Electricians fitting out or renewing house wiring need an indoor load center: a wall box that takes the 100 A supply through its own main breaker and shares it among 24 plug-on branch breakers. The householder must be able to switch everything off with one hand and see whether the main is on, off or tripped. The electrician must be able to bring conduit in from any side, wire from the front and replace the main breaker alone. It serves as service equipment or as a subpanel, and hangs on a wall or on boarding inside a stud bay. An existing cover closes it.

It is a cheap product, sold on price. The maker is a switchgear firm. Its moulding presses take nothing longer than 300 mm, and final assembly is by hand, from the front.

| Item | Target or limit |
|---|---|
| Volume | 100,000 a year |
| Stud bay | 368 mm wide, 102 mm deep |
| Height | 700 mm at most |
| Mass without cover | 10 kg at most |
| Supply | 120/240 V, 60 Hz, 100 A continuous |
| Fault current | 22 kA |
| Overload | trips within 2 h at 135 A |
| Force to switch or reset | 50 N at most |
| Branch breakers | one-inch plug-on, twins too; blades 21 x 2.5 mm at 25.4 mm pitch, 11.5 mm above the breakers' seat; heel hooks 140 mm across; neighbouring spaces give 240 V |
| Electronic breakers | also grip a 2.5 mm neutral edge 55 mm off centre |
| Branch wires, 14 to 4 AWG | 30 neutrals, one to a way; 30 earths, two may share |
| Supply cables | 4 to 2/0 AWG |
| Conduit | 1/2 to 2 inch, UL 50 holes |
| Cover screws | 348.6 x 544 mm |
| Bare live parts, UL 67 | hot to hot 19.1 mm through air, 31.8 mm over surfaces; hot to neutral or steel 12.7 mm through air |

**Design reasoning**

**What the brief comes down to**

Four cases size the panel.
- 100 A flows all day in a closed box. I hold copper straps to 3.5 A/mm².
- A 22 kA fault peaks near 48 kA. Buses 57.5 mm apart that run side by side for 283 mm would then be pushed apart by 2 x 10⁻⁷ x 48,000² / 0.0575 x 0.283 = 2.3 kN. Moulded plastic can't be relied on for that, so the main breaker must cut the peak short.
- A hand gives 50 N at the handle.
- The stud bay leaves 102 mm for everything from the wall to the handle.

**Fitting 24 spaces into the bay**

1. *Two columns of twelve, back to back on shared stabs.* Twelve rows take 305 mm. A single column takes 610 mm, and with the main breaker 652 mm, which leaves under 50 mm of the permitted height for bending cable. The box is 362 x 610 x 98 mm.

2. *Two flat buses side by side, with interleaved fingers.* Each bus sends six fingers across the centre line, and each finger turns up into a stab. Successive stabs belong to opposite buses, so neighbouring spaces give 240 V. One bus in front of the other would add a 19.1 mm gap and 2.5 mm of metal, making about 120 mm in a 102 mm bay.

3. *The main breaker lies across the top.* With its lugs it is 125 mm long, but its case is only 42.5 mm high. Cables have 158 mm between the lugs and the end wall. Turned upright, it would stand 82 mm taller, at the cables' expense.

**Carrying 100 A cheaply**

4. *Buses of tinned aluminium 1350, 2.5 mm thick.* The strip is 23.5 mm wide. Beside an 8 mm window it keeps 15.5 x 2.5 = 38.8 mm², or 2.6 A/mm². Copper would weigh 3.3 times as much for the same section. The stabs are bent from the strip itself, so there are no riveted joints to heat up.

5. *Copper inside the breaker.* Space is short there. Straps of 2.5 x 12 mm carry 100 / 30 = 3.3 A/mm², and just under 3.5 where one narrows to 11.5 mm. The short moving arms and their shunts run above that.

6. *Neutral and earth.* Two extruded bars of 18 ways take the neutral wires, and two upright rails serve the electronic breakers. A copper strap behind the base joins them. The earth bar has 21 ways and sits on bare steel. Drawn collars give its M4 screws 2.9 mm of thread where flat sheet gives 1.5 mm. A captive screw bonds neutral to box for service use. For a subpanel it comes out, and its insulating spacer stays.

**Keeping the buses apart**

7. *A moulded base of flame-retardant polycarbonate.* Its deck holds the buses 13 mm off the steel. A rib winds between the buses, and the deck is sunk 1 mm under their edges to lengthen the surface path. The branch breakers stand on this rib, which fixes its height.

8. *Three modules.* The base is 391.5 mm long and the presses stop at 300 mm. No module is longer than 247.5 mm. At each seam a blade of the rib reaches 13 mm into a fork of the next module, so the seam isn't a straight gap between the buses.

**A breaker that opens even if the handle is held**

9. *An over-centre spring in each pole.* It has 1.2 mm wire, a 6 mm mean diameter and 11 coils: 81,500 x 1.2⁴ / (8 x 6³ x 11) = 8.9 N/mm. Stretched 6.2 mm, it pulls 55 N. It closes the contact, and past centre it throws the contact open.

10. *A latched cradle carries the spring's other end.* Its finger rests 0.7 mm deep in the armature's window. Overload bends a bimetal, which pulls the armature away; a short circuit draws the armature to a steel yoke. The cradle falls and the contact opens whatever the handle does.

11. *A trip shaft joins the poles.* A handle tie alone would not do. After a trip the handle moves only 9.5° of its 34° travel, and the arm needs about 25° to snap open. So each falling cradle strikes a lever on an insulating shaft, and the other lever unlatches the second pole.

12. *Arc control.* Five notched steel plates per pole split the arc. Each pole vents through its own duct, at opposite ends of the case. The case is BMC, a thermoset that does not melt.

**A box that opens for conduit**

13. *One folded sheet and two identical end walls,* in 1.5 mm steel. Both ends use the same tool. Each knockout ring is lanced through and hangs on one tie. The front flanges carry the cover's screw holes. Two keyholes and four 8 mm holes in the back fix the box to a wall or boarding.

**Making, at 100,000 a year**

- Box and end walls: stamped with knockouts lanced, bent, spot welded, powder coated. Threads and the earth bar's seat stay bare.
- Base modules, lug barriers, handle tie, trip levers: injection moulded. Openings under the base's hooks let tool steel form them without slides.
- Breaker case, handles, chute liners: compression moulded, with pockets open to the joint faces.
- Buses, rails, straps, arms: progressive dies, then plating, or epoxy on the breaker's load straps.
- Cradle and armature: stamped, case hardened for the latch, then plated with electroless nickel that holds PTFE.
- Bars and lugs: sawn from extrusions, drilled, tapped, tinned.
- Wire screws: cold headed, threads rolled.
- Bought: studs, nuts, conical washers, rivets, pins and standard screws.

**Assembly**

1. Weld the end walls into the box and paint it.
2. Braze contact tips and bimetals; weld yokes and shunts.
3. Load one pole, springs last. Add the centre section and trip shaft, load the second pole, close and rivet.
4. Fit the tie, calibrate and seal, then snap on the lug barriers.
5. Put the cross strap under the head module. Lay the bond spacer and the three modules in the box.
6. Hook the buses and rails under their ledges and swing them into their catches. Drive the base and rail screws.
7. Snap in the neutral bars and add their lug. Set the breaker on its studs; two nuts and one screw hold it, and free it for replacement.
8. Fit the earth bar, wire screws and bonding screw.

**Check against the brief**

| Target | Verdict |
|---|---|
| Volume | processes chosen for it; cost not worked out |
| Stud bay | met: 362 mm wide; 98.1 mm deep where the handle tie swings furthest forward |
| Height | met: 610 mm |
| Mass | to be weighed: 0.44 m² of sheet is 5.2 kg, the rest an estimated 2 kg |
| 100 A | densities as above; temperature rise to be tested, with about 20 W expected |
| 22 kA | not shown: the peak that the breaker lets through and the force that the base can hold have to be worked out, and the buses braced if the base falls short; then to be tested |
| 135 A | to be tested; slow tripping expected from about 130 A |
| Switching off; on, off or tripped | one tied handle opens both poles, and stands 34° from on when off, 9.5° when tripped. Whether a householder can read 9.5°, about 4 mm at the tie, has to be tried; if not, the breaker needs a trip flag |
| 50 N | to be tested; estimates are 43 N to close, and to reset 23 N greased or 41 N dry |
| Branch breakers, neutral edge | met: 12 stabs of 21 x 2.5 mm at 25.4 mm, 11.5 mm above the seat; hooks 140 mm across; rails 2.5 mm thick, 55.3 mm off centre, reaching all twelve rows |
| Branch wires | met: 36 neutral ways; 21 earth ways at two wires each; all are 6.5 mm wide, and 4 AWG measures 5.9 mm |
| Cables, conduit, cover | met: 11.5 mm lug bores for 2/0 cable of about 10.6 mm, UL 50 rings of 22.2 to 62.7 mm in back, sides and ends, screws at 348.6 x 544 mm |
| Hot to hot, air | **missed**: about 14 mm from a stab's edge, over the rib, to the opposite bus |
| Hot to hot, surface | to be measured; about 32 mm expected, with almost no margin; if short, the insulation called for below must lengthen it |
| Hot to neutral or steel | 13 mm at buses, rails and back; other places to be gauged |

The missed air gap has to be settled before listing. The rib can't rise, because breakers stand on it. The buses can't move outward by more than 0.8 mm, because the neutral rails stand 13.5 mm away and need 12.7 mm. So the facing bus edges need insulation. Its kind, thickness and reach have to be worked out, and so has the room for it: the ledges and catches leave only 0.2 mm above the buses.

Three changes called for here or below are not in the model yet: it still has bare facing bus edges, the spring described above and the short surface path between the breaker's poles.

Other trade-offs, of which the first three must be settled before release:
- The operating spring's hooks are highly stressed, at an estimated 1,190 MPa at rest. A broken hook leaves its pole unable to trip, so fatigue at full stretch has to be worked out and tested; a stouter spring may cost handle force.
- Dried grease could block a trip, so the latch faces have a dry low-friction coating, nickel with PTFE, which costs more than zinc. They must pass the 135 A test ungreased. Reset still grows heavier as its grease dries, to an estimated 41 N.
- Surface distance between the poles inside the breaker is only about 10 mm. Soot from a fault could bridge it, so the case needs a longer path there, sized to UL 489 and tested after the 22 kA shots; the case may grow.
- The largest knockout's tie is 11 mm wide and may be hard to break. Samples have to be struck out, and the tie narrowed if they resist.
- With twins in every space, 36 neutral ways are too few for 48 circuits. The brief asks for 30; whether the buyer wants more, which would take another bar, is still to be asked.

design.py (build123d, millimetres) builds the pieces and their assembly, and ends with product, the parts list, where each made piece names the folder of its shop programs. Its other words: bodies: what moves as one, the first standing still; joins: how the copies of a body hold; joints: a tree, each at 0 in the pose drawn; stops: copies that meet at the end of a range; followers: pushed along until they touch; springs: their two ends; order: each copy with the way it comes from, and how far; show: about six seconds of the product at work; stands: false if it is held, hung or bolted down; mounted: what a wall, door or bench holds; comes_out: pulls right out; in_place: wound, tied or threaded where it sits; yearly: how many are made in a year; spec: the ratings, loads, sizes and flows of such a product; tools: tool points with their payload; harnesses: wires and cables with their ends, holds and runs, cut to length. Part 1 of 2:

FILE: design.py
"""Indoor load center: 120/240 V, 100 A main breaker, 24 spaces, plug-on neutral; cover off."""
from functools import cache
from math import cos, radians, tan

from build123d import *


# Panel frame: x to the right, y up from the lower end wall, z forward from the wall.
PANEL = Rot(90, 0, 0)
SIDES = LEFT, RIGHT = -1, 1
DRAFT, SHUT_OFF = 0.6, 3

# Box and end walls
WIDTH, HEIGHT, DEPTH, SHEET = 362, 610, 98, 1.5
FLANGE, FLANGE_SPAN, END_FLANGE, HUB_NOTCH = 13, (17, 582), 13.5, (55, 4)
COVER_HOLE, COVER_SCREWS = 4.2, [(s * 174.3, y) for s in SIDES for y in (33, 577)]
WALL_HOLE, WALL_HOLES = 8, [(s * x, y) for s in SIDES for x, y in ((57, 544), (69.5, 66))]
KEY_EYE, KEY_SLOT, KEYHOLES = 13, 7, [(560, 569.5), (50, 40.5)]
SPARE_HOLES = [(162, y, 4.3) for y in (487, 364, 312, 297.5, 246, 122.5)] + [(-162, 246, 4.3), (-162, 122.5, 4.3), (120, 378, 6), (120, 328, 6)]
EMBOSSES = [((s * 89.5, y), (8, 3, 1)) for s in SIDES for y in (16.2, 593.8)] + [((105, 494.5), (75, 23, 0.3))]  # end wall stops, label pad
COLLAR = 1.4  # height of the drawn and tapped collars
# Knockouts for 1/2 to 2 inch conduit (UL 50): x, y and the rings, largest first.
KO_HALF, KO_3_4, KO_1 = (22.2,), (28.2, 22.2), (34.9, 28.2, 22.2)
KO_1_1_4, KO_2, KO_HUB = (43.7, 34.9, 22.2), (62.7, 50, 43.7, 34.9, 22.2), (62.7, 43.7)
KO_TILT, KO_TIE, KO_CUT = 1.2, 20, 0.07  # degrees of tilt, degrees of the tie, half the cut's width
KO_BEND = radians(KO_TILT) * 1.4 * SHEET
BACK_KOS = [(s * x, HEIGHT / 2 + e * y, rings) for s in SIDES for e in SIDES for x, y, rings in ((132.3, 249.3, KO_2), (66.2, 267, KO_1))]
SIDE_KOS = [(HEIGHT / 2 + e * y, z, rings) for e in SIDES  # in front of the ground bar
            for y, z, rings in ((253, 48, KO_2), (165, 52, KO_1), (120, 42, KO_HALF), (120, 74, KO_HALF), (85, 42, KO_HALF))]
END_KOS = [(-147.5, 34, KO_1_1_4), (-96.5, 24, KO_3_4), (-59, 24, KO_3_4), (0, 45, KO_HUB), (66, 27.5, KO_1), (120, 24, KO_3_4), (157.5, 24, KO_3_4)]
END_KOS += [(s * x, z, KO_HALF) for s in SIDES for x, z in ((50, 77), (82, 77), (114, 77), (158, 77))]

# Base
WALL, RIB, DECK = 2.5, 1.8, 14.5  # the deck keeps the buses 13 mm off the steel
UNDER = DECK - WALL
BASE_X, BASE_FOOT, SEAMS, SEAM_GAP, TONGUE = 118.5, 95, (197, 348.5), 0.3, (3, 11)
LAP, LAPS = (5.2, 13), dict(zip(SEAMS, (200, 352.4)))  # at each seam a blade of the barrier reaches into a fork of the next module
TROUGH, TROUGHS = 1, [(0, 21), (35, 41.5)]  # the deck is sunk under the buses' edges, against creepage
STAB_PAD = (-7, 7, 2, 7)  # carries each stab in the trough
POST_X = {LEFT: BASE_X, RIGHT: 129}  # the right corner posts stand on ears
BASE_OUTLINE = [(-BASE_X, BASE_FOOT, 4), (POST_X[RIGHT], BASE_FOOT, 4), (POST_X[RIGHT], 106, 2), (BASE_X, 106), (BASE_X, 422), (POST_X[RIGHT], 422, 4),
                (POST_X[RIGHT], 442, 4), (62.5, 442, 1), (62.5, 473), (30.5, 473), (11, 486.5), (-22.5, 486.5), (-42, 473), (-62.5, 473),
                (-62.5, 442, 1), (-BASE_X, 442, 4)]
POSTS = [(78, [(-12, 423.5), (-1.5, 423.5, 2), (-1.5, 440.5, 2), (-12, 440.5)], 2.8), (66, [(-12, 433), (-1.5, 433)], 2.4),  # top, centre line, wall
         (34, [(-9.5, 96.5), (-1.5, 96.5, 2), (-1.5, 104)], 2.6)]
POST_TAPER = [(-11.5, DECK), (1, DECK), (1, DEPTH), (-5, DEPTH)]
BASE_SCREWS, WELL, WELL_FLOOR = [(0, 99.6), (0, 276.5)], 9, 6
HOLD_DOWN = (0, 468)  # the top screw holds the main breaker too
UNDER_RIBS = (20, 45, 80)
PITCH = 25.4
ROWS = [386.7 - PITCH * i for i in range(12)]
SEAT = DECK + 13  # the branch breakers stand on the barrier and on a rib beside the hooks
HOOK_X, HOOK, HOOK_LEDGE = 70, (9, 14), SEAT + 5  # heel hooks for one-inch plug-on breakers
DECK_HOLE, DECK_HOLES = 3.5, [(s * 65.3, y - PITCH / 2) for s in SIDES for y in ROWS[:1] + ROWS[2:7] + ROWS[8:11]]
STAR, STARS = 9, [(s * 84, 400.5) for s in SIDES]
CHANNEL_X, CHANNEL_Y = (89.5, 110), (98, 416)
BARRIER, BARRIER_X, BOSS, BOSS_X, BOSS_DROP = 2, 13.8, (5.6, 3), 7, 6.5
BARRIER_TURN = [(-BOSS_X, -BOSS_DROP), (-BARRIER_X, -13, 2), (-BARRIER_X, -32.8, 8), (BARRIER_X, -32.8, 0.5), (BARRIER_X, -52, 2),
                (BOSS_X, -2 * PITCH - BOSS_DROP)]
BARRIER_HEAD = [(-BARRIER_X, -20)] + BARRIER_TURN[2:]
BARRIER_TAIL = BARRIER_TURN[:2] + [(-BARRIER_X, -36.2, 0.5), (BARRIER_X, -36.2, 0.5), (BARRIER_X, -29)]
DECK_RIBS = [  # top and centre line, on the right; mirrored to the left
    (25.3, [(112, 434.5), (88, 434.5), (88, 417.5), (112, 417.5), (112, 425)], RIB),  # lug seat
    (25.3, [(100.3, 417.5), (100.3, 434.5)], RIB), (25.3, [(88, 423.5), (112, 423.5)], RIB),
    (19, [(88, 418), (48, 418), (48, 399), (52.5, 399)], RIB), (30, [(47.6, 400), (47.6, 418.9)], 2.4),  # fence round the rail's joint
    (16, [(48, 98), (48, 399)], 1.2), (16, [(50.4, 98), (50.4, 399)], 1.2),
    (SEAT, [(61.5, 396), (61.5, 95.6)], RIB), (16.5, [(61.5, 96.5), (77.5, 96.5), (77.5, 418)], RIB),  # edges of the hook row
    (17, [(77.5, 381.5), (89, 381.5)], RIB), (15.5, [(111, 382), (118, 382)], RIB), (15.5, [(114.5, 107), (114.5, 373), (111, 373)], 1.2),
    *[(16, [(110.5, y), (118, y)], RIB) for y in (129, 290, 364.5)]]
CHANNEL_RIBS = [(x0, x1, y) for x0, x1 in ((89, 93.6), (107, 110.5)) for y in (129, 290, 364.5)]  # they centre the bars
BUS_PADS = [(-2, 6.5, y + 15.8, y + 18) for y in ROWS[2:5:2]] + [(BARRIER_X, 16.3, y + 6, y + 15) for y in ROWS[6::4]]
HOOD, HOOD_TOP = [(-21, 473.5), (-21, 485, 1), (9.5, 485, 1), (9.5, 473.5)], 30
HOOD_LIP, SEAT_RIBS, SEAT_EDGE = 479.5, [(-53, 21), (53, 21)], 417.5  # ribs under the main breaker: x, half length
CATCH_ROWS, BAR_CATCHES = (0, 1, 2, 3, 6, 7, 10, 11), (166, 260, 325)
BARB, BARB_SPAN, CATCH_HIGH, CATCH_DEEP, CATCH_ROOT, CATCH_PLAY = 0.8, (3.2, 7), 1.8, 5, (-8.4, -6.2), 0.2
LEDGE_X, LEDGE_TOP, LEDGES = (9, 10.9), 20.5, [(-SIDES[i % 2], y + 4.5, y + 9.5) for i, y in enumerate(ROWS) if i]  # the bus fingers hook under these

# Buses; the stabs suit one-inch plug-on breakers (UL 67), notched for twins
BUS, BUS_X, BUS_TOP, BUS_STUD = 2.5, (17, 40.5), 415.5, (33.8, 406.5)
STAB, STAB_TOP, STAB_SHOULDER, STAB_NOTCH, RELIEF = 21, 39, SEAT - 0.5, (5, 6), 2.6
FINGER = {LEFT: [(17, 15.5, 11), (-STAB / 2, 15.5, 1)], RIGHT: [(17, 21.5, 10), (3, 10, 10), (-STAB / 2, 10, 1)]}
WINDOW, WINDOW_X, WINDOW_RISE = (8, 18), 28.5, {LEFT: 0, RIGHT: 4.2}
BEAD, BEAD_AT, BEAD_ANGLE = (9.5, 3, 1), (14.8, 10.7), 30
PEG, PEG_Y = 4.5, {LEFT: 368.5, RIGHT: 382.5}

# Neutral and ground
BAR_X, STRAP_Y, STRAP_WIDE, STRAP, BOND_X, BOND_LIFT, BOND_NECK = 100.3, 403.5, 19, 2.5, 120, 8, 5
SPACER = (14, UNDER - STRAP - SHEET, 8)  # diameter, length, bore
BAR_HIGH, BAR_WIDE, BAR_LAND, BAR_SHOULDER, GROOVE = 15.6, 12.7, 9.5, 7.5, (1.2, 2.9)
WAY, WAY_Z, WAY_PITCH = 6.5, 7, 3 * PITCH / 8  # for 14 to 4 AWG
NEUTRAL_SPAN, NEUTRAL_WAYS = (221.5, 415.5), [388.5 - WAY_PITCH * i for i in range(18)]
GROUND_X, GROUND_SPAN, GROUND_PLACES = -162, (273.3, 521.3), [516.4 - WAY_PITCH * i for i in range(26)]
GROUND_LUG_Y, GROUND_FIXINGS = GROUND_PLACES[1], (GROUND_PLACES[3], GROUND_PLACES[23])
GROUND_SCREWS = GROUND_PLACES[4:23] + GROUND_PLACES[24:]
GROUND_WAYS = [GROUND_PLACES[0], GROUND_PLACES[2], *GROUND_SCREWS]
STUD_HOLE, M4_HOLE, COLLAR_ROOM, COLLAR_SINK = 6.4, 4.5, (6.2, 2), 9.2
M4_WASHER, M6_WASHER, CLINCH_HOLE = (9, 1, 4.3), (14, 1.5, 6.4), 5.4  # conical washers to DIN 6796, pressed flat
WIRE_HEAD, WIRE_SHANK, WIRE_POINT, WIRE_SQUARE, WIRE_SLOT, WIRE_LIFT = (7.5, 2.6), 11.6, 1.2, (2.8, 2), (1, 1.2), 3
LUG_WIDE, LUG_HIGH, LUG_BORE, LUG_BORE_Z = 17, 29, 11.5, 14.25  # for 4 to 2/0 AWG
LUG_LIP, LUG_GROOVE = 2, BAR_LAND + 0.2  # lips astride the bar keep a lug from turning
NEUTRAL_LUG_Y, NEUTRAL_LUG_LONG, TANG = 17, 16, (8.5, 4)
RAIL, RAIL_X, RAIL_SPAN, RAIL_TOP, RAIL_HEAD, RAIL_RIB, RAIL_SLOT = 2.5, 55.3, (101, 414), SEAT - 0.5, 33, 18.5, 2.7
RAIL_CATCH, RAIL_NOTCH, RAIL_TOE = 273, (7.5, 23.5), (98, 18.5)
RAIL_KEY, RAIL_KEY_Z, RAIL_KEYS = 1.2, 20.3, [(105, 3), (122, 9.5), (265.5, 3), (280.5, 3)]
FOOT_Y, FOOT_WIDE, FOOT_END, FOOT_RIVET, FOOT_HOLE, FOOT_SCREW = 407, 14, 75.5, 68.5, 4.1, 25

# Breaker frame: x as the panel's, y forward from the buses, z down from the wall between the poles.
BREAKER_Y, POLE = 442.2, 10
BREAKER = PANEL * Pos(0, BREAKER_Y, DECK + BUS) * Rot(90, 0, 0)
POLES = [BREAKER * Pos(0, 0, s * POLE) for s in SIDES]
CASE_X, CASE_Y, CASE_END, NOSE_X, NOSE_Y, TOWER_X, TOWER_Y, WING_Y = 35, (3, 56), 11.25, 28, 62, 60.5, 54, 45  # heights
NOSE_END, LEGENDS, SLOT = 10.3, [(-27, -19.5), (-0.5, 11.5)], 16
LUG_X, LUG_Y, LUG_PLAY, PAD_X, SILL, HEAD_ROOM = 49.5, 23, 0.2, 57.5, 7, (14.6, 5.8)
BUTTRESS = (62.5, LUG_Y + 3.5)  # a plain wall outside each lug takes its screw's torque
LUG_GAP = 1  # the inner wall stands off the lug, against creepage along the case's joint
FORK = (14, 5)  # the foot under the top screw
CASE_RIVETS, RIVET_HOLE, RIVET_SEAT = [(-30.5, 50), (22, 56), (-37, 13.5), (37, 13.5)], 3.4, 17.5
SLEEVE = (6.4, 6)  # sleeves carry the rivets across the case's joints and lead the sections together
# Each pole blows out through a duct of its own, at the end from which it is fed
DUCT, DUCT_PATH, BELLY = (3, 9), [(20.5, 1.6), (25.3, 6.4), (64, 6.4)], [(-23, 4), (-23, -2.2), (21, -2.2), (27.2, 4)]
HUB, HUB_R, HUB_HALF, HUB_PIN, LEAN = (-10, 54), 8.4, 5.9, (2, 16), 4
TRIPPED, OFF, THROW = 9.5, 34, 36  # handle angles from on; the last two degrees reset it
ARM_OPEN = {0: -15.5, TRIPPED: -29.5, OFF: -65.5}  # the open arms' angle to the handle in those places
STEM = Pos(*HUB) * Rot(0, 0, LEAN)
TIE, TIE_SPAN, TIE_PIN, TIE_GRIP, PEG_SECTION = (8.2, 32), (19.8, 26.8), 22.6, 30, (4.6, 6)
GUARD, GUARD_ROOF, GUARD_BARB, GUARD_GROOVE = 1.3, (34, 35.5), 0.7, (21.5, 24.4, 25)
ROOM, NARROW, STRAP_BAND, FIXED_X, RISER_X, FLOOR, ROOF = 8.75, 6.25, 12, -23, 28.5, 5, 57.5
STOP_X, STOP_Y = -2.5, 18.55  # the wall behind the arc chute stops the open arm and the fallen cradle
CHUTE_X, CHUTE_Y, LINER = (-22.5, STOP_X - 0.2), (3, 10.7), 2.2
PLATE, PLATE_HALF, PLATE_EAR, PLATES = 1, 7.2, 4.5, [-20 + 2.6 * i for i in range(5)]
PLATE_OUTLINE = [(6.2, CHUTE_Y[0], 0.5), (6.2, PLATE_EAR), (PLATE_HALF, PLATE_EAR), (PLATE_HALF, CHUTE_Y[1], 0.5), (4.7, CHUTE_Y[1], 0.5), (4.7, 7.5, 1), (0.6, 5.2)]
ROOM_OUTLINE = [(FIXED_X - 0.1, CHUTE_Y[0] - 0.1), (STOP_X, CHUTE_Y[0] - 0.1), (STOP_X, STOP_Y), (0.5, STOP_Y - 1.2), (0.5, FLOOR), (19.6, FLOOR),
                (24.1, 9.5), (30, 9.5), (30, 17.5), (26.3, 17.5), (26.3, 31), (30, 31), (30, 34), (31.4, 34), (31.4, 51), (15, 51), (15, 40.3), (12, 40.3),
                (12, 44.3), (9, 44.3), (9, 45.8), (11, 51), (12, 52.3), (8, ROOF), (-22, ROOF), (-25.3, 51), (-25.3, 44.5), (-32, 43), (-32, LUG_Y - 0.1),
                (FIXED_X - 0.1, LUG_Y - 0.1, 4.9)]
SHIELD, SHIELD_PATH = 2.2, [(-31.8, LUG_Y + 1.3), (FIXED_X + 1.3, LUG_Y + 1.3, 4.3), (FIXED_X + 1.3, 18.6)]  # between fixed strap and cradle
LINE_Y, LOAD_X, LOAD_Y, STUD_EDGE = LUG_Y - STRAP / 2, 26, STRAP / 2, 7.5
UPRIGHT = {LEFT: FIXED_X - STRAP / 2, RIGHT: RISER_X + STRAP / 2}
LINE_PATH = {s: [(s * PAD_X, LINE_Y), (UPRIGHT[s], LINE_Y, STRAP), (UPRIGHT[s], y)] for s, y in ((LEFT, 8), (RIGHT, 50))}
LOAD_PATH = {s: [(s * 44, LOAD_Y), (UPRIGHT[s], LOAD_Y, STRAP), (UPRIGHT[s], y)] for s, y in ((LEFT, 19.5), (RIGHT, 50))}
TIP, TIP_Y = (2, 6, 6), 15
ARM, ARM_HALF, ARM_BEND, ARM_TOE, ARM_NECK, ARM_SWING, ARM_X, ARM_WEB = 1.5, 5.7, 1.2, 1.6, 1.6, 70, FIXED_X + 2 * TIP[0], (TIP_Y, 21)
SOCKET, TAIL = (tuple(Vector(HUB) + Vector(0, -r).rotate(Axis.Z, angle))[:2] for r, angle in ((12, 13), (18, 84)))
ARM_OUTLINE = [(-16, ARM_WEB[0]), (-10, ARM_WEB[0], 1.5), (-8.4, 21.5), (-6, 25, 3), (-6, 36.2, 0.4), (-17, 36.2, 0.8), (-17, 34, 1),
               (-14, 31, 3), (-14.6, 25, 3), (-16, 22.5)]
TAIL_R, TAIL_OUTLINE = 1.8, [(-5, 50), (7.9, 50.4), (7.9, 53), (4, 53), (2.6, ROOF - 0.05), (-5, ROOF - 0.3)]
RESET_LOBE = [(-17.7, 50.5), (-10.25, 36.6, 0.8), (-8.4, 36.6, 0.8), (-8.1, 42.3), (-7, 43.1), (-3.8, 42, 0.8), (-3.8, 50.5)]
CHEEK, CEILING = 4.1, 51.6
CRADLE, PIVOT, PIVOT_PIN, LIFT, FALL = 1.5, (-20.6, 27.5), (2.5, 12), 2, 22
SPRING_EYE, ANCHOR, KICKER, RESET_PIN = (-11.7, 47.5), (-13.5, 19.4), (-19.3, 37.3), (-20.7, 41.6)
CRADLE_OUTLINE = [(-23.8, 24.3, 3.1), (-17.4, 24.3, 3.1), (-17.4, 32, 3), (-16.6, 36, 2), (-16.4, 43.6, 1.5), (-6.1, 43.6, 1.5), (0, 26, 0.8), (10, 26), (13, 25),
                  (17.2, 25), (17.2, 26), (14, 28.2), (2.9, 28.7, 1), (-0.4, 39, 0.8), (2.1, 40, 0.8), (-4.2, 46, 5), (-10, 50.8, 3), (-17, 49.5, 5), (-23.8, 44, 4)]
LATCH, LATCH_X, LATCH_HALF, LATCH_LEDGE, LATCH_WINDOW, LATCH_FOOT, LATCH_GAP, LATCH_SWING = 1.5, 16.5, 8.25, 25, 4, 13.5, 0.2, 5.5
LATCH_PIVOT = (LATCH_X + LATCH / 2, 44)
BIMETAL, BIMETAL_X, BIMETAL_WIDE, BIMETAL_FOOT, YOKE_X, YOKE_Y = 1.5, 22, 11, 8.5, (20.4, 19.65), (19, 27)
SHAFT, SHAFT_AT, SHAFT_HUB, SHAFT_COLLAR, SHAFT_SWING = 3, (11.5, 36), 6.6, 9.2, 14
LEVER_OUTLINE = [(10, 42.5), (9.5, 35.7), (2.7, 32.3), (3.4, 31.1), (11.5, 32.4), (14.5, 30.4), (16.5, 31), (16.5, 32), (14, 35.5), (12, 38), (12, 42.5)]
SHUNT_PATH, SHUNT_Z, SHUNT_LONG = [(-6, 34), (7, 23), (7.5, BIMETAL_FOOT)], 5.2, 33.5
ADJUST_Y, ADJUST_NUT, ADJUST_HOLE, SEAL = 48, 31.6, 3.4, 4.5
MAIN_SPRING = dict(wire=1.2, outer=7.2, active_coils=11, free_length=22, fitted_length=(Vector(SPRING_EYE) - Vector(ANCHOR)).length, ends="hooks")
LATCH_SPRING, LATCH_SPRING_Y = dict(wire=0.4, outer=3, active_coils=6, free_length=7, fitted_length=4.5, ends="closed"), 48.5
LATCH_SEAT = LATCH_X - LATCH_SPRING["fitted_length"]
HANDLE_SPRING = dict(wire=0.55, outer=6.5, active_coils=6.5, free_length=18, fitted_length=6, ends="closed")  # shows a trip, and helps to reset
HANDLE_SEAT = Pos(*TAIL) * Rot(0, 0, -24) * Pos(0, TAIL_R)

UP, DOWN = (Align.CENTER, Align.CENTER, Align.MIN), (Align.CENTER, Align.CENTER, Align.MAX)
CUT = Mode.SUBTRACT


def outline(points):
    """A polygon; a third number rounds that corner."""
    with BuildSketch() as sketch:
        Polygon(*[p[:2] for p in points], align=None)
        for x, y, r in (p for p in points if p[2:] and p[2]):
            fillet(sketch.vertices().sort_by_distance((x, y, 0))[0], r)
    face = sketch.face()
    return face if face.normal_at().Z > 0 else -face


def oblong(x0, x1, y0, y1, r=0):
    return outline([(x0, y0, r), (x1, y0, r), (x1, y1, r), (x0, y1, r)])


def disc(at, d):
    return Pos(*at) * Face(Wire.make_circle(d / 2))


def band(path, thick):
    """The section of a bent sheet or rib along its centre line; a third number is the inside radius."""
    points, left, right = [Vector(p[:2]) for p in path], [], []
    ways = [(b - a).normalized() for a, b in zip(points, points[1:])]
    for p, corner, u, v in zip(points, path, ways[:1] + ways, ways + ways[-1:]):
        mitre = (u + v).rotate(Axis.Z, 90) * thick / 2 / (1 + u.dot(v))
        for edge, s in ((left, 1), (right, -1)):
            edge.append((*tuple(p + mitre * s)[:2], *[r if s * u.cross(v).Z > 0 else r + thick for r in corner[2:]]))
    return outline(right + left[::-1])


def prism(face, start, end, draft=0, plane=Plane.XY):
    """The face extruded from start to end along the plane's normal; draft narrows it toward the end."""
    solid = Solid.extrude(face, (0, 0, abs(end - start)))
    if draft:
        solid = solid.draft(solid.faces().filter_by(Axis.Z, reverse=True), Plane.XY, draft)
    return plane.location * Pos(0, 0, start) * (solid if end > start else solid.mirror(Plane.XY))


def drafted(face, start, end, plane=Plane.XY):
    return prism(face, start, end, DRAFT, plane)


def both_ways(face, half, plane=Plane.XY):
    return [drafted(face, 0, s * half, plane) for s in SIDES]


def along_y(face, y0, y1):
    """A section drawn in x and z, extruded along y."""
    return prism(face, -y1, -y0, plane=Plane.XZ)


def handed(points, side):
    return [(side * x, *rest) for x, *rest in points]


def symmetric(half):
    return outline(half + handed(half, LEFT)[::-1])


# ---------------------------------------------------------------- enclosure

def hinges(rings):
    """Diameter, side of the tie and tilt of each ring; the centre hangs from the far side, so that a blow on it spares the rings."""
    return [(d, 0, KO_TILT * (-1) ** n) for n, d in enumerate(rings[:-1])] + [(rings[-1], 180, KO_TILT)]


def lanced(d, edge):
    """The inner (-1) or outer (+1) edge of a ring's cut, closed by its tie."""
    return disc((0, 0), d + 2 * edge * KO_CUT) - oblong(-d, d, -d, -d / 2 * cos(radians(KO_TIE / 2)) - edge * KO_BEND / 2)


@cache
def slug(rings):
    place = Pos()
    with BuildPart() as part:
        for n, (d, side, tilt) in enumerate(hinges(rings)):
            place *= Rot(0, 0, side)
            if n:
                add(place * prism(lanced(d, 1), 0, SHEET), mode=CUT)
            ring = prism(lanced(d, -1), 0, SHEET)
            tie = Pos(0, -KO_BEND) * ring.faces().sort_by(Axis.Y)[0]
            bend = Pos(0, tie.center().Y, 2 * SHEET if tilt > 0 else -SHEET)
            add(place * Solid.revolve(tie, KO_TILT, Axis(bend.position, (tilt, 0, 0))))
            place *= bend * Rot(tilt, 0, 0) * bend.inverse() * Pos(0, -KO_BEND)
            add(place * ring)
    return part.solid()


def knockout_places(knockouts, frame=Pos()):
    """The rings' ties face the nearer edge."""
    return [(frame * Pos(x, y) * Rot(0, 0, 180 * (y > HEIGHT / 2)), rings) for x, y, rings in knockouts]


def shear_knockouts(knockouts, plane=Plane.XY):
    places = knockout_places(knockouts, plane.location)
    add([place * Rot(0, 0, hinges(rings)[0][1]) * prism(lanced(rings[0], 1), 0, SHEET) for place, rings in places], mode=CUT)
    add([place * slug(rings) for place, rings in places])


BOX_COLLARS = [(x, y, 4) for x, y in BASE_SCREWS + [HOLD_DOWN]] + [(GROUND_X, y, 4) for y in GROUND_FIXINGS] + [(BOND_X, STRAP_Y, 6)]


def make_box():
    x, tip, back, front = (WIDTH - SHEET) / 2, WIDTH / 2 - FLANGE, SHEET / 2, DEPTH - SHEET / 2
    half = [(x, back, SHEET), (x, front, SHEET), (tip, front)]
    with BuildPart() as box:
        add(along_y(band(handed(half, LEFT)[::-1] + half, SHEET), SHEET, HEIGHT - SHEET))
        for y0, y1 in ((0, FLANGE_SPAN[0]), (FLANGE_SPAN[1], HEIGHT)):  # the flanges stop short of the end walls
            add(prism(oblong(-WIDTH, WIDTH, y0, y1), DEPTH - 3 * SHEET, DEPTH), mode=CUT)
        shear_knockouts(BACK_KOS)
        for s in SIDES:
            shear_knockouts([(-s * y, z, rings) for y, z, rings in SIDE_KOS], Plane((s * WIDTH / 2, 0, 0), (0, -s, 0), (-s, 0, 0)))
        for z, mode in ((SHEET, Mode.ADD), (0, CUT)):
            add([Pos(*at) * prism(oblong(-l / 2 - h, l / 2 + h, -w / 2 - h, w / 2 + h), z, z + h, 45) for at, (l, w, h) in EMBOSSES], mode=mode)
        add([prism(disc((x, y), d + SHEET), SHEET, SHEET + COLLAR) for x, y, d in BOX_COLLARS])
        with BuildSketch():
            add([disc((x, y), d) for x, y, d in BOX_COLLARS + SPARE_HOLES] + [disc(at, WALL_HOLE) for at in WALL_HOLES])
            for eye, end in KEYHOLES:
                add(disc((0, eye), KEY_EYE))
                SlotCenterPoint((0, (eye + end) / 2), (0, end), KEY_SLOT)
        extrude(amount=SHEET + COLLAR, mode=CUT)
        add([prism(outline(handed([(tip - 1, y + 3 * e), (tip - 1, y - e), (tip + 3, y - e)], s)), DEPTH - 2 * SHEET, DEPTH)  # clipped corners
             for s in SIDES for e, y in zip(SIDES[::-1], FLANGE_SPAN)], mode=CUT)
        add([prism(disc(at, COVER_HOLE), DEPTH - 2 * SHEET, DEPTH) for at in COVER_SCREWS], mode=CUT)
    return box.part


def make_end_wall():
    """Lies on its outer face; y is the depth of the box."""
    x, mid, corner = WIDTH / 2 - 1.5 * SHEET, SHEET / 2, 2 * SHEET
    back, front = SHEET + mid, DEPTH - mid
    with BuildPart() as wall:
        add(along_y(band([(-x, END_FLANGE), (-x, mid, SHEET), (x, mid, SHEET), (x, END_FLANGE)], SHEET), back + corner, front - corner))
        add(prism(band([(back, END_FLANGE), (back, mid, SHEET), (front, mid, SHEET), (front, END_FLANGE)], SHEET), corner - x, x - corner, plane=Plane.YZ))
        # room for a conduit's bushing
        add(along_y(oblong(-HUB_NOTCH[0] / 2, HUB_NOTCH[0] / 2, END_FLANGE - HUB_NOTCH[1], 2 * END_FLANGE, 3), 0, 3 * SHEET), mode=CUT)
        shear_knockouts(END_KOS)
    return wall.part


# ---------------------------------------------------------------- base

def catches():
    """Place, side on which the barb stands out, ledge height and root width of each sprung catch."""
    buses = [(Pos(s * (WINDOW_X - WINDOW[0] / 2), ROWS[i] + WINDOW_RISE[s]), -s, DECK + BUS + CATCH_PLAY, WINDOW[0] - 0.2)
             for i in CATCH_ROWS for s in [SIDES[i % 2]]]
    bars = [(Pos(s * BAR_X + e * BAR_WIDE / 2, y), -e, UNDER + GROOVE[0] + CATCH_PLAY, 5.5) for s in SIDES for e in SIDES for y in BAR_CATCHES]
    place, side, *sizes = buses[0]  # turned about, so that its window stays clear of the cross strap
    return [(place * Pos(0, -1) * Rot(0, 0, 180), -side, *sizes)] + buses[1:] + bars


def shaft_under(x0, x1, y0, y1, top):
    """The opening through the deck under a ledge."""
    flare = top * tan(radians(SHUT_OFF))
    return prism(oblong(min(x0, x1) - flare, max(x0, x1) + flare, y0 - flare, y1 + flare), 0, top, SHUT_OFF)


def base_shafts():
    hooks = [shaft_under(s * (HOOK_X - 5), s * (HOOK_X + 1.5), y - HOOK[1] / 2, y + HOOK[1] / 2, HOOK_LEDGE) for s in SIDES for y in ROWS]
    rails = [shaft_under(s * (RAIL_X + 0.3), s * (RAIL_X + RAIL_SLOT / 2), RAIL_CATCH - 3, RAIL_CATCH + 3, RAIL_NOTCH[1] + CATCH_PLAY) for s in SIDES]
    barbs = [place * shaft_under(-0.3 * s, (BARB + 0.4) * s, BARB_SPAN[0] - 0.2, BARB_SPAN[1] + 0.4, z) for place, s, z, _ in catches()]
    rails += [shaft_under(s * (RAIL_X - 1.45), s * (RAIL_X + 1.45), RAIL_TOE[0] - 0.5, RAIL_TOE[0] + 2.2, RAIL_TOE[1] + CATCH_PLAY) for s in SIDES]
    ledges = [shaft_under(s * (LEDGE_X[0] - 0.2), s * LEDGE_X[1], y0 - 0.2, y1 + 0.2, DECK + BUS + CATCH_PLAY) for s, y0, y1 in LEDGES]
    return hooks + rails + barbs + ledges + [shaft_under(-20, 8.5, HOOD_LIP, 483.8, HOOD_TOP - WALL)]


def base_pockets():
    """Blind holes that reach below the deck."""
    with BuildSketch() as star:
        Circle(STAR / 2)
        with PolarLocations(STAR / 2, 4):
            Rectangle(4, 2, mode=CUT)
    return ([drafted(disc(at, WELL), SEAT, WELL_FLOOR) for at in BASE_SCREWS]
            + [drafted(disc(at, DECK_HOLE), DECK, UNDER - 3) for at in DECK_HOLES]
            + [prism(Pos(*at) * star.face(), DECK, UNDER + 1) for at in STARS])


@cache
def whole_base():
    plan = outline(BASE_OUTLINE)
    channels = [oblong(s * CHANNEL_X[0], s * CHANNEL_X[1], *CHANNEL_Y) for s in SIDES]
    channels += [oblong(s * RAIL_X - RAIL_SLOT / 2, s * RAIL_X + RAIL_SLOT / 2, RAIL_TOE[0], FOOT_Y) for s in SIDES]
    foot = (FOOT_Y - FOOT_WIDE / 2 - 0.4, FOOT_Y + FOOT_WIDE / 2 + 0.4)
    strap = (STRAP_Y - STRAP_WIDE / 2 - 0.4, STRAP_Y + STRAP_WIDE / 2 + 0.4)
    with BuildPart() as base:
        # skirt, ribs, bosses and channel floors under the deck
        add(drafted(plan, UNDER, SHEET))
        add(drafted(Face(plan.outer_wire().offset_2d(-RIB, Kind.INTERSECTION)), SHEET, UNDER), mode=CUT)
        add([drafted(band([(s * x, BASE_FOOT + 1), (s * x, 441)], RIB), UNDER, SHEET) for s in SIDES for x in UNDER_RIBS]
            + [drafted(band([(1 - BASE_X, y), (BASE_X - 1, y)], 2 * RIB + SEAM_GAP), UNDER, SHEET) for y in SEAMS]
            + [prism(oblong(s * (CHANNEL_X[0] - WALL), s * (CHANNEL_X[1] + WALL), BASE_FOOT + 1, CHANNEL_Y[1] + WALL), UNDER - WALL, UNDER) for s in SIDES]
            + [prism(oblong(s * RAIL_X - 4, s * RAIL_X + 4, BASE_FOOT + 1, STRAP_Y), UNDER - WALL, UNDER) for s in SIDES]
            + [drafted(oblong(-UNDER_RIBS[1], UNDER_RIBS[1], strap[0] - RIB, strap[0]), UNDER, SHEET)]
            + [drafted(disc(at, DECK_HOLE + 3), UNDER, UNDER - 5) for at in DECK_HOLES])
        add(drafted(oblong(-CHANNEL_X[1], BASE_X + 1, *strap), 0, UNDER), mode=CUT)
        # deck, with the channels for bars and rails, and the windows over the cross strap
        with BuildSketch(Plane.XY.offset(UNDER)):
            add(plan)
            add(channels + [oblong(s * (RAIL_X - RAIL_SLOT / 2), s * (FOOT_END + 0.5), *foot) for s in SIDES], mode=CUT)
            add([oblong(-10, 12, 406.5, 411.5), oblong(113.5, BASE_X + 1, *strap)], mode=CUT)
        extrude(amount=WALL)
        sunk = DECK - TROUGH
        add([prism(oblong(s * x0, s * x1, bus_rows(s)[-1] - TROUGH, BUS_TOP + TROUGH), sunk, DECK) for s in SIDES for x0, x1 in TROUGHS], mode=CUT)
        add([Pos(0, y) * prism(oblong(*STAB_PAD), sunk, DECK) for y in ROWS]
            + [prism(oblong(-UNDER_RIBS[0], UNDER_RIBS[0], BASE_FOOT + 1, strap[0] - 1), UNDER - TROUGH, UNDER)])
        add([drafted(band(handed(path, s), thick), DECK, top) for s in SIDES for top, path, thick in DECK_RIBS]
            + [Pos(s * POST_X[s], 0) * (drafted(band(handed(path, s), thick), DECK, top) & along_y(outline(handed(POST_TAPER, s)), 0, HEIGHT))
               for s in SIDES for top, path, thick in POSTS])
        add([drafted(band([(s * x0, y), (s * x1, y)], RIB), UNDER, DECK + 1) for s in SIDES for x0, x1, y in CHANNEL_RIBS])
        # the main breaker's platform and hood
        seat = DECK + BUS + CASE_Y[0]
        add([drafted(band([(x, BREAKER_Y - half), (x, BREAKER_Y + half)], RIB), DECK, seat) for x, half in SEAT_RIBS]
            + [drafted(band([(-24, SEAT_EDGE), (24, SEAT_EDGE)], RIB), DECK, seat), drafted(band(HOOD, 2.8), DECK, HOOD_TOP),
               prism(oblong(-20.5, 9, HOOD_LIP, 484.5), HOOD_TOP - WALL, HOOD_TOP)])
        add([drafted(disc(HOLD_DOWN, WELL + 0.5), UNDER, z) for z in (SHEET, seat)])
        add([drafted(disc(HOLD_DOWN, M4_HOLE + 0.3), z, UNDER) for z in (4, seat)] + [prism(disc(HOLD_DOWN, COLLAR_ROOM[0]), 0, 4)], mode=CUT)
        # the barrier winds between the buses
        turns = [Pos(0, y) * band(BARRIER_TURN, BARRIER) for y in ROWS[:10:2]]
        turns += [Pos(0, ROWS[0] + 2 * PITCH) * band(BARRIER_HEAD, BARRIER), Pos(0, ROWS[10]) * band(BARRIER_TAIL, BARRIER),
                  band([(BARRIER_X, SEAT_EDGE), (BARRIER_X, STRAP_Y - 0.5)], BARRIER)]
        bosses = [(s * BOSS_X, y - BOSS_DROP) for s in SIDES for y in ROWS[:4:2] + ROWS[6::2]]
        turns += [band([(-BOSS_X, y - BOSS_DROP), (BOSS_X, y - BOSS_DROP)], BARRIER) for y in ROWS[::2]] + [disc(at, BOSS[0]) for at in bosses]
        add([drafted(face, sunk, SEAT) for face in turns])
        add([drafted(oblong(*pad), sunk, LEDGE_TOP) for pad in BUS_PADS + [(s * LEDGE_X[0], s * BARRIER_X, *span) for s, *span in LEDGES]])
        add([drafted(disc(at, BOSS[1]), SEAT, DECK + 4) for at in bosses], mode=CUT)
        add([drafted(disc(at, WELL + 2.8), UNDER, z) for at in BASE_SCREWS for z in (SHEET, SEAT)])
        add([drafted(disc((s * WINDOW_X, PEG_Y[s]), PEG - 0.3), DECK, DECK + BUS + 0.5) for s in SIDES])
        # breaker hooks with their gussets; slots and catches for the rails
        hook = [drafted(oblong(-HOOK[0] / 2, HOOK[0] / 2, -HOOK[1] / 2, HOOK[1] / 2, 1), DECK, HOOK_LEDGE + 3)]
        hook += [drafted(band([(3.5, e * 5), (7.5, e * 5)], RIB), DECK, HOOK_LEDGE - 3) for e in SIDES]
        add([Pos(s * HOOK_X, y) * Rot(0, 0, 90 - 90 * s) * solid for s in SIDES for y in ROWS for solid in hook])
        add([drafted(band([(x, y0), (x, y1)], RIB), DECK, RAIL_RIB) for s in SIDES for e in SIDES for x in [s * RAIL_X + e * (RAIL_SLOT + RIB) / 2]
             for y0, y1 in ((131 if e == s else RAIL_TOE[0], RAIL_CATCH - 6), (RAIL_CATCH + 6, FOOT_Y - 9))])
        for s in SIDES:
            face, ledge = RAIL_X + RAIL / 2, RAIL_NOTCH[1] + CATCH_PLAY
            add(drafted(oblong(s * (RAIL_X - 3.5), s * (RAIL_X + 3.5), BASE_FOOT + 0.2, RAIL_TOE[0] + 2), DECK, RAIL_TOE[1] + 3.5))
            add(drafted(oblong(s * (face - 0.7), s * (face + 2.1), RAIL_CATCH - 3, RAIL_CATCH + 3), DECK, ledge + 3))
            add(along_y(outline(handed([(face - 0.8, ledge), (face + 0.5, ledge + 3), (face - 0.8, ledge + 3)], s)), RAIL_CATCH - 4, RAIL_CATCH + 4), mode=CUT)
        # each catch is a beam that stands free in a window and bends sideways
        (heel, neck), tip, beams = CATCH_ROOT, BARB_SPAN[1] + 0.2, []
        add([place * drafted(oblong(-3.9 * s, 2 * s, neck + 0.2, tip + 1.4), 0, DECK) for place, s, _, _ in catches()], mode=CUT)
        for place, s, z, root in catches():
            beam = [(-0.2, tip), (-2, tip), (-2, neck), (-root, neck), (-root, heel), (-0.2, heel)]
            barb = [(-0.5, z), (BARB, z), (BARB, z + 0.3), (-0.3, z + CATCH_HIGH), (-0.5, z + CATCH_HIGH)]
            beams += [place * drafted(outline(handed(beam, s)), UNDER, z + CATCH_HIGH), place * along_y(outline(handed(barb, s)), *BARB_SPAN)]
            beams.append(place * drafted(oblong(-2 * s, -0.2 * s, neck - 1.4, tip), UNDER, UNDER - CATCH_DEEP))
        add(beams)
        add(base_shafts() + base_pockets(), mode=CUT)
        add([drafted(band([(BARRIER_X, y + 1.5), (BARRIER_X, y - LAP[1] - RIB)], LAP[0]), UNDER, z) for y in LAPS.values() for z in (SHEET, SEAT)])
        add([drafted(band([(BARRIER_X, y), (BARRIER_X, y + LAP[1])], RIB), UNDER, SHEET) for y in LAPS.values()])  # the blade goes on under the deck
        add([prism(disc(at, d), 0, z) for at in BASE_SCREWS for d, z in ((M4_HOLE, DECK), (COLLAR_ROOM[0], SHEET + COLLAR_ROOM[1]))], mode=CUT)
    return base.part


def seam(y):
    """The line between two modules; the upper one's tongues flank the lower one, and its blade laps the barrier."""
    top, fork = LAPS.get(y, y + 1), LAP[0] / 2 + SEAM_GAP
    lap = [(BARRIER / 2, top - LAP[1]), (BARRIER / 2, top), (fork, top), (fork, y)]
    half = [(BASE_X - TONGUE[0], y), (BASE_X - TONGUE[0], y - TONGUE[1]), (WIDTH, y - TONGUE[1])]
    return handed(half, LEFT)[::-1] + [(BARRIER_X + x, v) for x, v in handed(lap, LEFT)[::-1] + lap] + half


def base_module(low, high):
    field = Face(outline(seam(low) + seam(high)[::-1]).outer_wire().offset_2d(-SEAM_GAP / 2, Kind.INTERSECTION))
    with BuildPart() as module:
        add([drafted(field, UNDER, z) for z in (0, POSTS[0][0])])
        add(whole_base(), mode=Mode.INTERSECT)
    return module.part


def make_head_base():
    return base_module(SEAMS[1], HEIGHT)


def make_middle_base():
    return base_module(*SEAMS)


def make_foot_base():
    return base_module(0, SEAMS[0])


# ---------------------------------------------------------------- buses, neutral and ground

def bus_rows(side):
    return ROWS[SIDES.index(side)::2]


def make_bus(side):
    rows, (inner, outer), top = bus_rows(side), BUS_X, DECK + BUS
    root, heel, notch = 1.5 * BUS, inner - RELIEF, STAB_NOTCH[0] / 2
    plan = [(inner, rows[-1], 1), (outer, rows[-1], 1), (outer, BUS_TOP, 1), (inner, BUS_TOP, 1)]
    for y in rows:
        finger = FINGER[side] + [(-STAB / 2, root), (heel, root), (heel, root + 1.5, 1.2), (inner, root + 1.5, 1.2)]
        plan += [(x, y + rise, *r) for x, rise, *r in finger]
    blade = [(-STAB / 2, DECK), (heel, DECK), (heel, STAB_SHOULDER, 1), (STAB / 2, STAB_SHOULDER, 1), (STAB / 2, STAB_TOP, 2), (notch, STAB_TOP, 1),
             (notch, STAB_TOP - STAB_NOTCH[1], 1), (-notch, STAB_TOP - STAB_NOTCH[1], 1), (-notch, STAB_TOP, 1), (-STAB / 2, STAB_TOP, 2)]
    with BuildPart() as stab:
        add(prism(band([(root + 1, DECK + BUS / 2), (0, DECK + BUS / 2, BUS), (0, STAB_TOP)], BUS), -inner, inner, plane=Plane.YZ))
        add(along_y(outline(handed(blade, side)), -root, root), mode=Mode.INTERSECT)
    with BuildPart() as bus:
        with BuildSketch(Plane.XY.offset(DECK)):
            add(outline(handed(plan, side)))
            with Locations([(side * WINDOW_X, y + WINDOW_RISE[side]) for y in rows]):
                Rectangle(*WINDOW, mode=CUT)
            add([disc((side * WINDOW_X, PEG_Y[side]), PEG), disc((side * BUS_STUD[0], BUS_STUD[1]), 6)], mode=CUT)
        extrude(amount=BUS)
        with Locations([(0, y) for y in rows]):
            add(stab.part)
        for z, mode in ((top, Mode.ADD), (DECK, CUT)):  # a bead stiffens each finger's root
            with BuildSketch(Plane.XY.offset(z)):
                with Locations([(side * BEAD_AT[0], y + BEAD_AT[1]) for y in rows]):
                    SlotOverall(BEAD[0] + 2 * BEAD[2], BEAD[1] + 2 * BEAD[2], side * BEAD_ANGLE)
            extrude(amount=BEAD[2], taper=45, mode=mode)
    return bus.part


def make_left_bus():
    return make_bus(LEFT)


def make_right_bus():
    return make_bus(RIGHT)


def make_cross_strap():
    """Links the neutral bars; its round end is the bonding tab."""
    half = STRAP_WIDE / 2
    with BuildPart() as strap:
        with BuildSketch():
            add(outline([(-BAR_X - 9, -half, 1.5), (BOND_X + half, -half, 9), (BOND_X + half, half, 9), (-BAR_X - 9, half, 1.5)]))
        extrude(amount=STRAP)
        with Locations((-BAR_X, 0), (BAR_X, 0), (BOND_X, 0)):
            Hole(3)
        with Locations([(s * FOOT_RIVET, FOOT_Y - STRAP_Y) for s in SIDES]):
            Hole(FOOT_HOLE / 2)
    return strap.part


def make_bond_spacer():
    """Insulates the bonding tab from the box, and takes the screw's clamp load"""
    return make_pin(*SPACER)


def make_rail(side):
    """Stands on edge about x = 0, below the branch breakers' seat; its keys face outward."""
    across, (start, end), head = Plane.YZ, RAIL_SPAN, FOOT_Y - FOOT_WIDE / 2
    with BuildPart() as rail:
        with BuildSketch(across):
            add(outline([(RAIL_TOE[0], UNDER, 0.5), (end, UNDER, 1), (end, RAIL_HEAD, 1), (head, RAIL_HEAD, 1), (head, RAIL_TOP),
                         (start, RAIL_TOP, 1), (start, RAIL_TOE[1]), (*RAIL_TOE, 0.5)]))
            add([oblong(RAIL_CATCH - RAIL_NOTCH[0] / 2, RAIL_CATCH + RAIL_NOTCH[0] / 2, RAIL_NOTCH[1], DEPTH), disc((FOOT_Y, FOOT_SCREW), CLINCH_HOLE)], mode=CUT)
        extrude(amount=RAIL / 2, both=True)
        for key in (disc((y, RAIL_KEY_Z), d) for y, d in RAIL_KEYS):
            add(prism(key, 0, side * (RAIL / 2 + RAIL_KEY), plane=across))
            add(prism(key, -side * RAIL, side * (RAIL_KEY - RAIL / 2), plane=across), mode=CUT)
    return rail.part


def make_left_rail():
    return make_rail(LEFT)


def make_right_rail():
    return make_rail(RIGHT)


def make_rail_foot():
    x, z = RAIL_X + RAIL, UNDER + RAIL / 2
    with BuildPart() as foot:
        add(along_y(band([(FOOT_END, z), (x, z, RAIL), (x, RAIL_HEAD - 1)], RAIL), -FOOT_WIDE / 2, FOOT_WIDE / 2))
        with Locations((FOOT_RIVET, 0, z)):
            Hole(FOOT_HOLE / 2)
        with Locations(Pos(x, 0, FOOT_SCREW) * Rot(0, 90, 0)):
            Hole(M4_HOLE / 2)
    return foot.part


def bar_section():
    wide, land = BAR_WIDE / 2, BAR_LAND / 2
    return symmetric([(wide, 0, 0.4), (wide, GROOVE[0]), (land, GROOVE[0]), (land, GROOVE[1]), (wide, GROOVE[1]),
                      (wide, BAR_SHOULDER, 0.4), (land, BAR_SHOULDER + 1), (land, BAR_HIGH, 0.4)])


def terminal_bar(span, ways):
    with BuildPart() as bar:
        add(along_y(bar_section(), *span))
        with Locations([Pos(0, y, WAY_Z) * Rot(0, 90, 0) for y in ways]):
            Hole(WAY / 2)
        with Locations([(0, y, WAY_Z) for y in ways]):
            Cylinder(3, BAR_HIGH, align=UP, mode=CUT)
    return bar.part


def make_neutral_bar():
    with BuildPart() as bar:
        add(terminal_bar(NEUTRAL_SPAN, NEUTRAL_WAYS))
        with Locations((0, STRAP_Y)):
            Hole(STUD_HOLE / 2)
    return bar.part


def make_ground_bar():
    with BuildPart() as bar:
        add(terminal_bar(GROUND_SPAN, GROUND_WAYS))
        with Locations([Pos(0, y) * Rot(180, 0, 0) for y in (*GROUND_FIXINGS, GROUND_LUG_Y)]):
            CounterSinkHole(M4_HOLE / 2, COLLAR_SINK / 2, counter_sink_angle=90)
    return bar.part


def bore_lug(y):
    """The wire's bore along y, and the M10 thread down into it."""
    add([along_y(disc((0, LUG_BORE_Z), LUG_BORE), y - LUG_WIDE, y + LUG_WIDE), prism(disc((0, y), 10), LUG_BORE_Z, LUG_HIGH)], mode=CUT)


def neutral_lug_section():
    near, far = NEUTRAL_LUG_Y - NEUTRAL_LUG_LONG / 2, NEUTRAL_LUG_Y + NEUTRAL_LUG_LONG / 2
    return outline([(*p, 0.5) for p in ((-TANG[0], -LUG_LIP), (far, -LUG_LIP), (far, LUG_HIGH), (near, LUG_HIGH), (near, TANG[1]), (-TANG[0], TANG[1]))])


def make_neutral_lug():
    with BuildPart() as lug:
        with BuildSketch(Plane.YZ):
            add(neutral_lug_section())
        extrude(amount=LUG_WIDE / 2, both=True)
        Box(LUG_GROOVE, 4 * NEUTRAL_LUG_Y, LUG_LIP, align=DOWN, mode=CUT)
        Hole(STUD_HOLE / 2)  # lug M6
        bore_lug(NEUTRAL_LUG_Y)
    return lug.part


def main_lug_section():
    """A groove in each end face takes the barrier's barb."""
    half, root, (low, ramp, high) = LUG_WIDE / 2, LUG_WIDE / 2 - GUARD_BARB - 0.2, GUARD_GROOVE
    return symmetric([(half, 0, 0.5), (half, low), (root, low), (root, ramp), (half, high), (half, LUG_HIGH, 1)])


def ground_lug_section():
    return symmetric([(LUG_GROOVE / 2, 0), (LUG_GROOVE / 2, -LUG_LIP), (LUG_WIDE / 2, -LUG_LIP, 0.5), (LUG_WIDE / 2, LUG_HIGH, 0.5)])


def box_lug(section, plane, thread):
    """Fixed from behind by a screw."""
    with BuildPart() as lug:
        with BuildSketch(plane):
            add(section)
        extrude(amount=LUG_WIDE / 2, both=True)
        bore_lug(0)
        Hole(thread / 2)
    return lug.part


def make_main_lug():
    return box_lug(main_lug_section(), Plane.YZ, 6)


def make_ground_lug():
    return box_lug(ground_lug_section(), Plane.XZ, 4)


def make_wire_screw():
    """M6, with a combined square and slot drive."""
    with BuildPart() as screw:
        with BuildSketch(Plane.XZ):
            add(outline([(0, -WIRE_SHANK), (3 - WIRE_POINT, -WIRE_SHANK), (3, WIRE_POINT - WIRE_SHANK), (3, 0), (WIRE_HEAD[0] / 2, 0),
                         (WIRE_HEAD[0] / 2, WIRE_HEAD[1], 0.6), (0, WIRE_HEAD[1])]))
        revolve()
        with Locations((0, 0, WIRE_HEAD[1])):
            Box(WIRE_SQUARE[0], *WIRE_SQUARE, align=DOWN, mode=CUT)
            Box(WIRE_HEAD[0], *WIRE_SLOT, align=DOWN, mode=CUT)
    return screw.part

# ---------------------------------------------------------------- main breaker

def pin_seat(at, pin, mouth):
    """A blind hole with a lead-in."""
    d, length = pin
    return prism(disc(at, d + 0.1), 0, length / 2 + 0.1) + prism(disc(at, d + 0.9), mouth, mouth + 0.5, 45)


@cache
def pole_room(fed, outer=True):
    """Half the room of the pole that is fed from that side, from its joint face up"""
    def pocket(face, deep):
        return drafted(face, 0, deep)

    def pad(face, top):
        return drafted(face, ROOM, top)

    plenum = (PLATES[0] - PLATE / 2 if fed == RIGHT else CHUTE_X[1] - LINER, DUCT_PATH[0][1])
    cradle, handle, spring = CRADLE / 2 + 0.15, HUB_HALF + 0.2, HANDLE_SPRING["outer"] / 2 + 0.25
    with BuildPart() as room:
        add(pocket(outline(ROOM_OUTLINE), ROOM))
        add([pad(disc(PIVOT, 5.4), cradle), pad(disc(HUB, 5.4), handle), pad(oblong(14, 20, 40.8, 52), NARROW),
             pad(oblong(FIXED_X - 1, STOP_X + 1, CHUTE_Y[1] + 0.1, 16.5), handle), pad(oblong(-15.5, -12.5, 30, 35), handle)], mode=CUT)
        add(pad(disc(SHAFT_AT, SHAFT_COLLAR), NARROW), mode=CUT)  # a collar round the trip shaft lengthens the way from pole to pole
        if outer:  # the shield's root
            _, (x, y, r), (_, end) = SHIELD_PATH
            add(pad(outline([(-33, end - 0.1), (x + 1.2, end - 0.1), (x + 1.2, y + 1.2, r + 2.3), (-33, y + 1.2)]), 0), mode=CUT)
        add([pocket(band(path, STRAP + 0.3), NARROW) for path in (LINE_PATH[fed], LOAD_PATH[-fed])])
        add([pocket(oblong(HUB[0] - SLOT / 2, HUB[0] + SLOT / 2, ROOF - 0.5, NOSE_Y + 1), NARROW),
             pocket(band([plenum, *handed(DUCT_PATH, fed)], DUCT[0]), DUCT[1] / 2),
             pocket(HANDLE_SEAT * oblong(-spring, spring, 0, HANDLE_SPRING["fitted_length"]), spring),
             pocket(oblong(LATCH_SEAT, LATCH_X, LATCH_SPRING_Y - 1.7, LATCH_SPRING_Y + 1.7), 1.7),
             pocket(oblong(ADJUST_NUT - 1, ADJUST_NUT + 2.45, ADJUST_Y - 2.85, ADJUST_Y + 2.85), 3.3), pocket(disc(SHAFT_AT, SHAFT_HUB + 0.25), POLE),
             pin_seat(PIVOT, PIVOT_PIN, cradle), pin_seat(HUB, HUB_PIN, handle), pin_seat(LATCH_PIVOT, (2.55, 2 * LATCH_HALF + 0.4), NARROW)])
        add(prism(disc((ADJUST_Y, 0), ADJUST_HOLE), ADJUST_NUT, BUTTRESS[0], plane=Plane.YZ))
        split(bisect_by=Plane.XY)
    return room.solid()


def case_end(fed, wings):
    """An outer section, from its joint face up; the wings close the lug pockets, sleeves and shield reach into the centre section."""
    with BuildPart() as case:
        add([drafted(oblong(-CASE_X, CASE_X, *CASE_Y, 0.8), 0, CASE_END), drafted(oblong(-NOSE_X, NOSE_X, CASE_Y[1] - 2, NOSE_Y, 0.8), 0, NOSE_END),
             drafted(outline(handed(BELLY, fed)), 0, NOSE_END), *wings])
        add(drafted(oblong(CASE_X - 1, CASE_X + SEAL, ADJUST_Y - 5, ADJUST_Y + 5), 0, 4.5))  # boss round the calibration screw
        add(pole_room(fed), mode=CUT)
        add([drafted(disc(at, SLEEVE[0]), 0, -SLEEVE[1]) for at in CASE_RIVETS] + [drafted(band(SHIELD_PATH, SHIELD), 0, 0.15 - ROOM)])
        add([drafted(disc(at, RIVET_HOLE + grow), z, 0) for at in CASE_RIVETS for z in (CASE_END, -SLEEVE[1])
             for grow in [2 * abs(z) * tan(radians(DRAFT)) - 0.2]], mode=CUT)
        add([drafted(disc(at, 6), CASE_END, RIVET_SEAT - POLE) for at in CASE_RIVETS], mode=CUT)
    return case.part


def make_upper_case():
    deep = RIVET_SEAT - POLE
    with BuildPart() as wings:
        add(drafted(oblong(-52, 52, CASE_Y[0], LUG_Y + 3), 0, deep))
        add(along_y(symmetric([(52, 0), (51.9, 1), (45, deep)]), 0, NOSE_Y), mode=Mode.INTERSECT)
        add(drafted(oblong(-TOWER_X, TOWER_X, CASE_Y[0], LUG_Y + SILL), 0, WALL))  # covers the lugs below their bores
        add(drafted(oblong(-TOWER_X, 0, CASE_Y[0], 10), 0, DUCT[1] / 2 + 2))  # covers the duct
    with BuildPart() as case:
        add(case_end(LEFT, [wings.part]))
        screw = HOLD_DOWN[1] - BREAKER_Y - POLE
        add(drafted(oblong(-FORK[0] / 2, FORK[0] / 2, CASE_Y[0], CASE_Y[0] + FORK[1]), CASE_END, screw + 5))
        add(drafted(oblong(-M4_HOLE / 2, M4_HOLE / 2, 0, LUG_Y), screw + 5, screw - 2.6), mode=CUT)
        add([drafted(oblong(*span, NOSE_Y - 0.3, NOSE_Y + 1), CASE_END, 1.3) for span in LEGENDS], mode=CUT)
        mirror(about=Plane.XY, mode=Mode.REPLACE)
    return case.part


def guard_reliefs():
    """Room for the lug barriers' legs to spring"""
    return [prism(oblong(s * (LUG_X - LUG_WIDE / 2 - 0.3), s * (TOWER_X + 1), LUG_Y + SILL - 1, WING_Y + 1), 0, 3 * GUARD_BARB, SHUT_OFF) for s in SIDES]


def make_lower_case():
    with BuildPart() as case:
        add(case_end(RIGHT, [drafted(oblong(-59, 59, CASE_Y[0], WING_Y), 0, 4), drafted(oblong(-51, 47, CASE_Y[0], LUG_Y + 3), 0, CASE_END),
                             drafted(oblong(CASE_X, TOWER_X, CASE_Y[0], LUG_Y + 3), 0, RIVET_SEAT - POLE)]))
        bevel = outline([(NOSE_Y, POLE - 5), (NOSE_Y - 2.4, POLE + 1), (NOSE_Y, POLE + 1)])
        add([prism(bevel, *span, plane=Plane.YZ) for span in LEGENDS] + guard_reliefs(), mode=CUT)
    return case.part
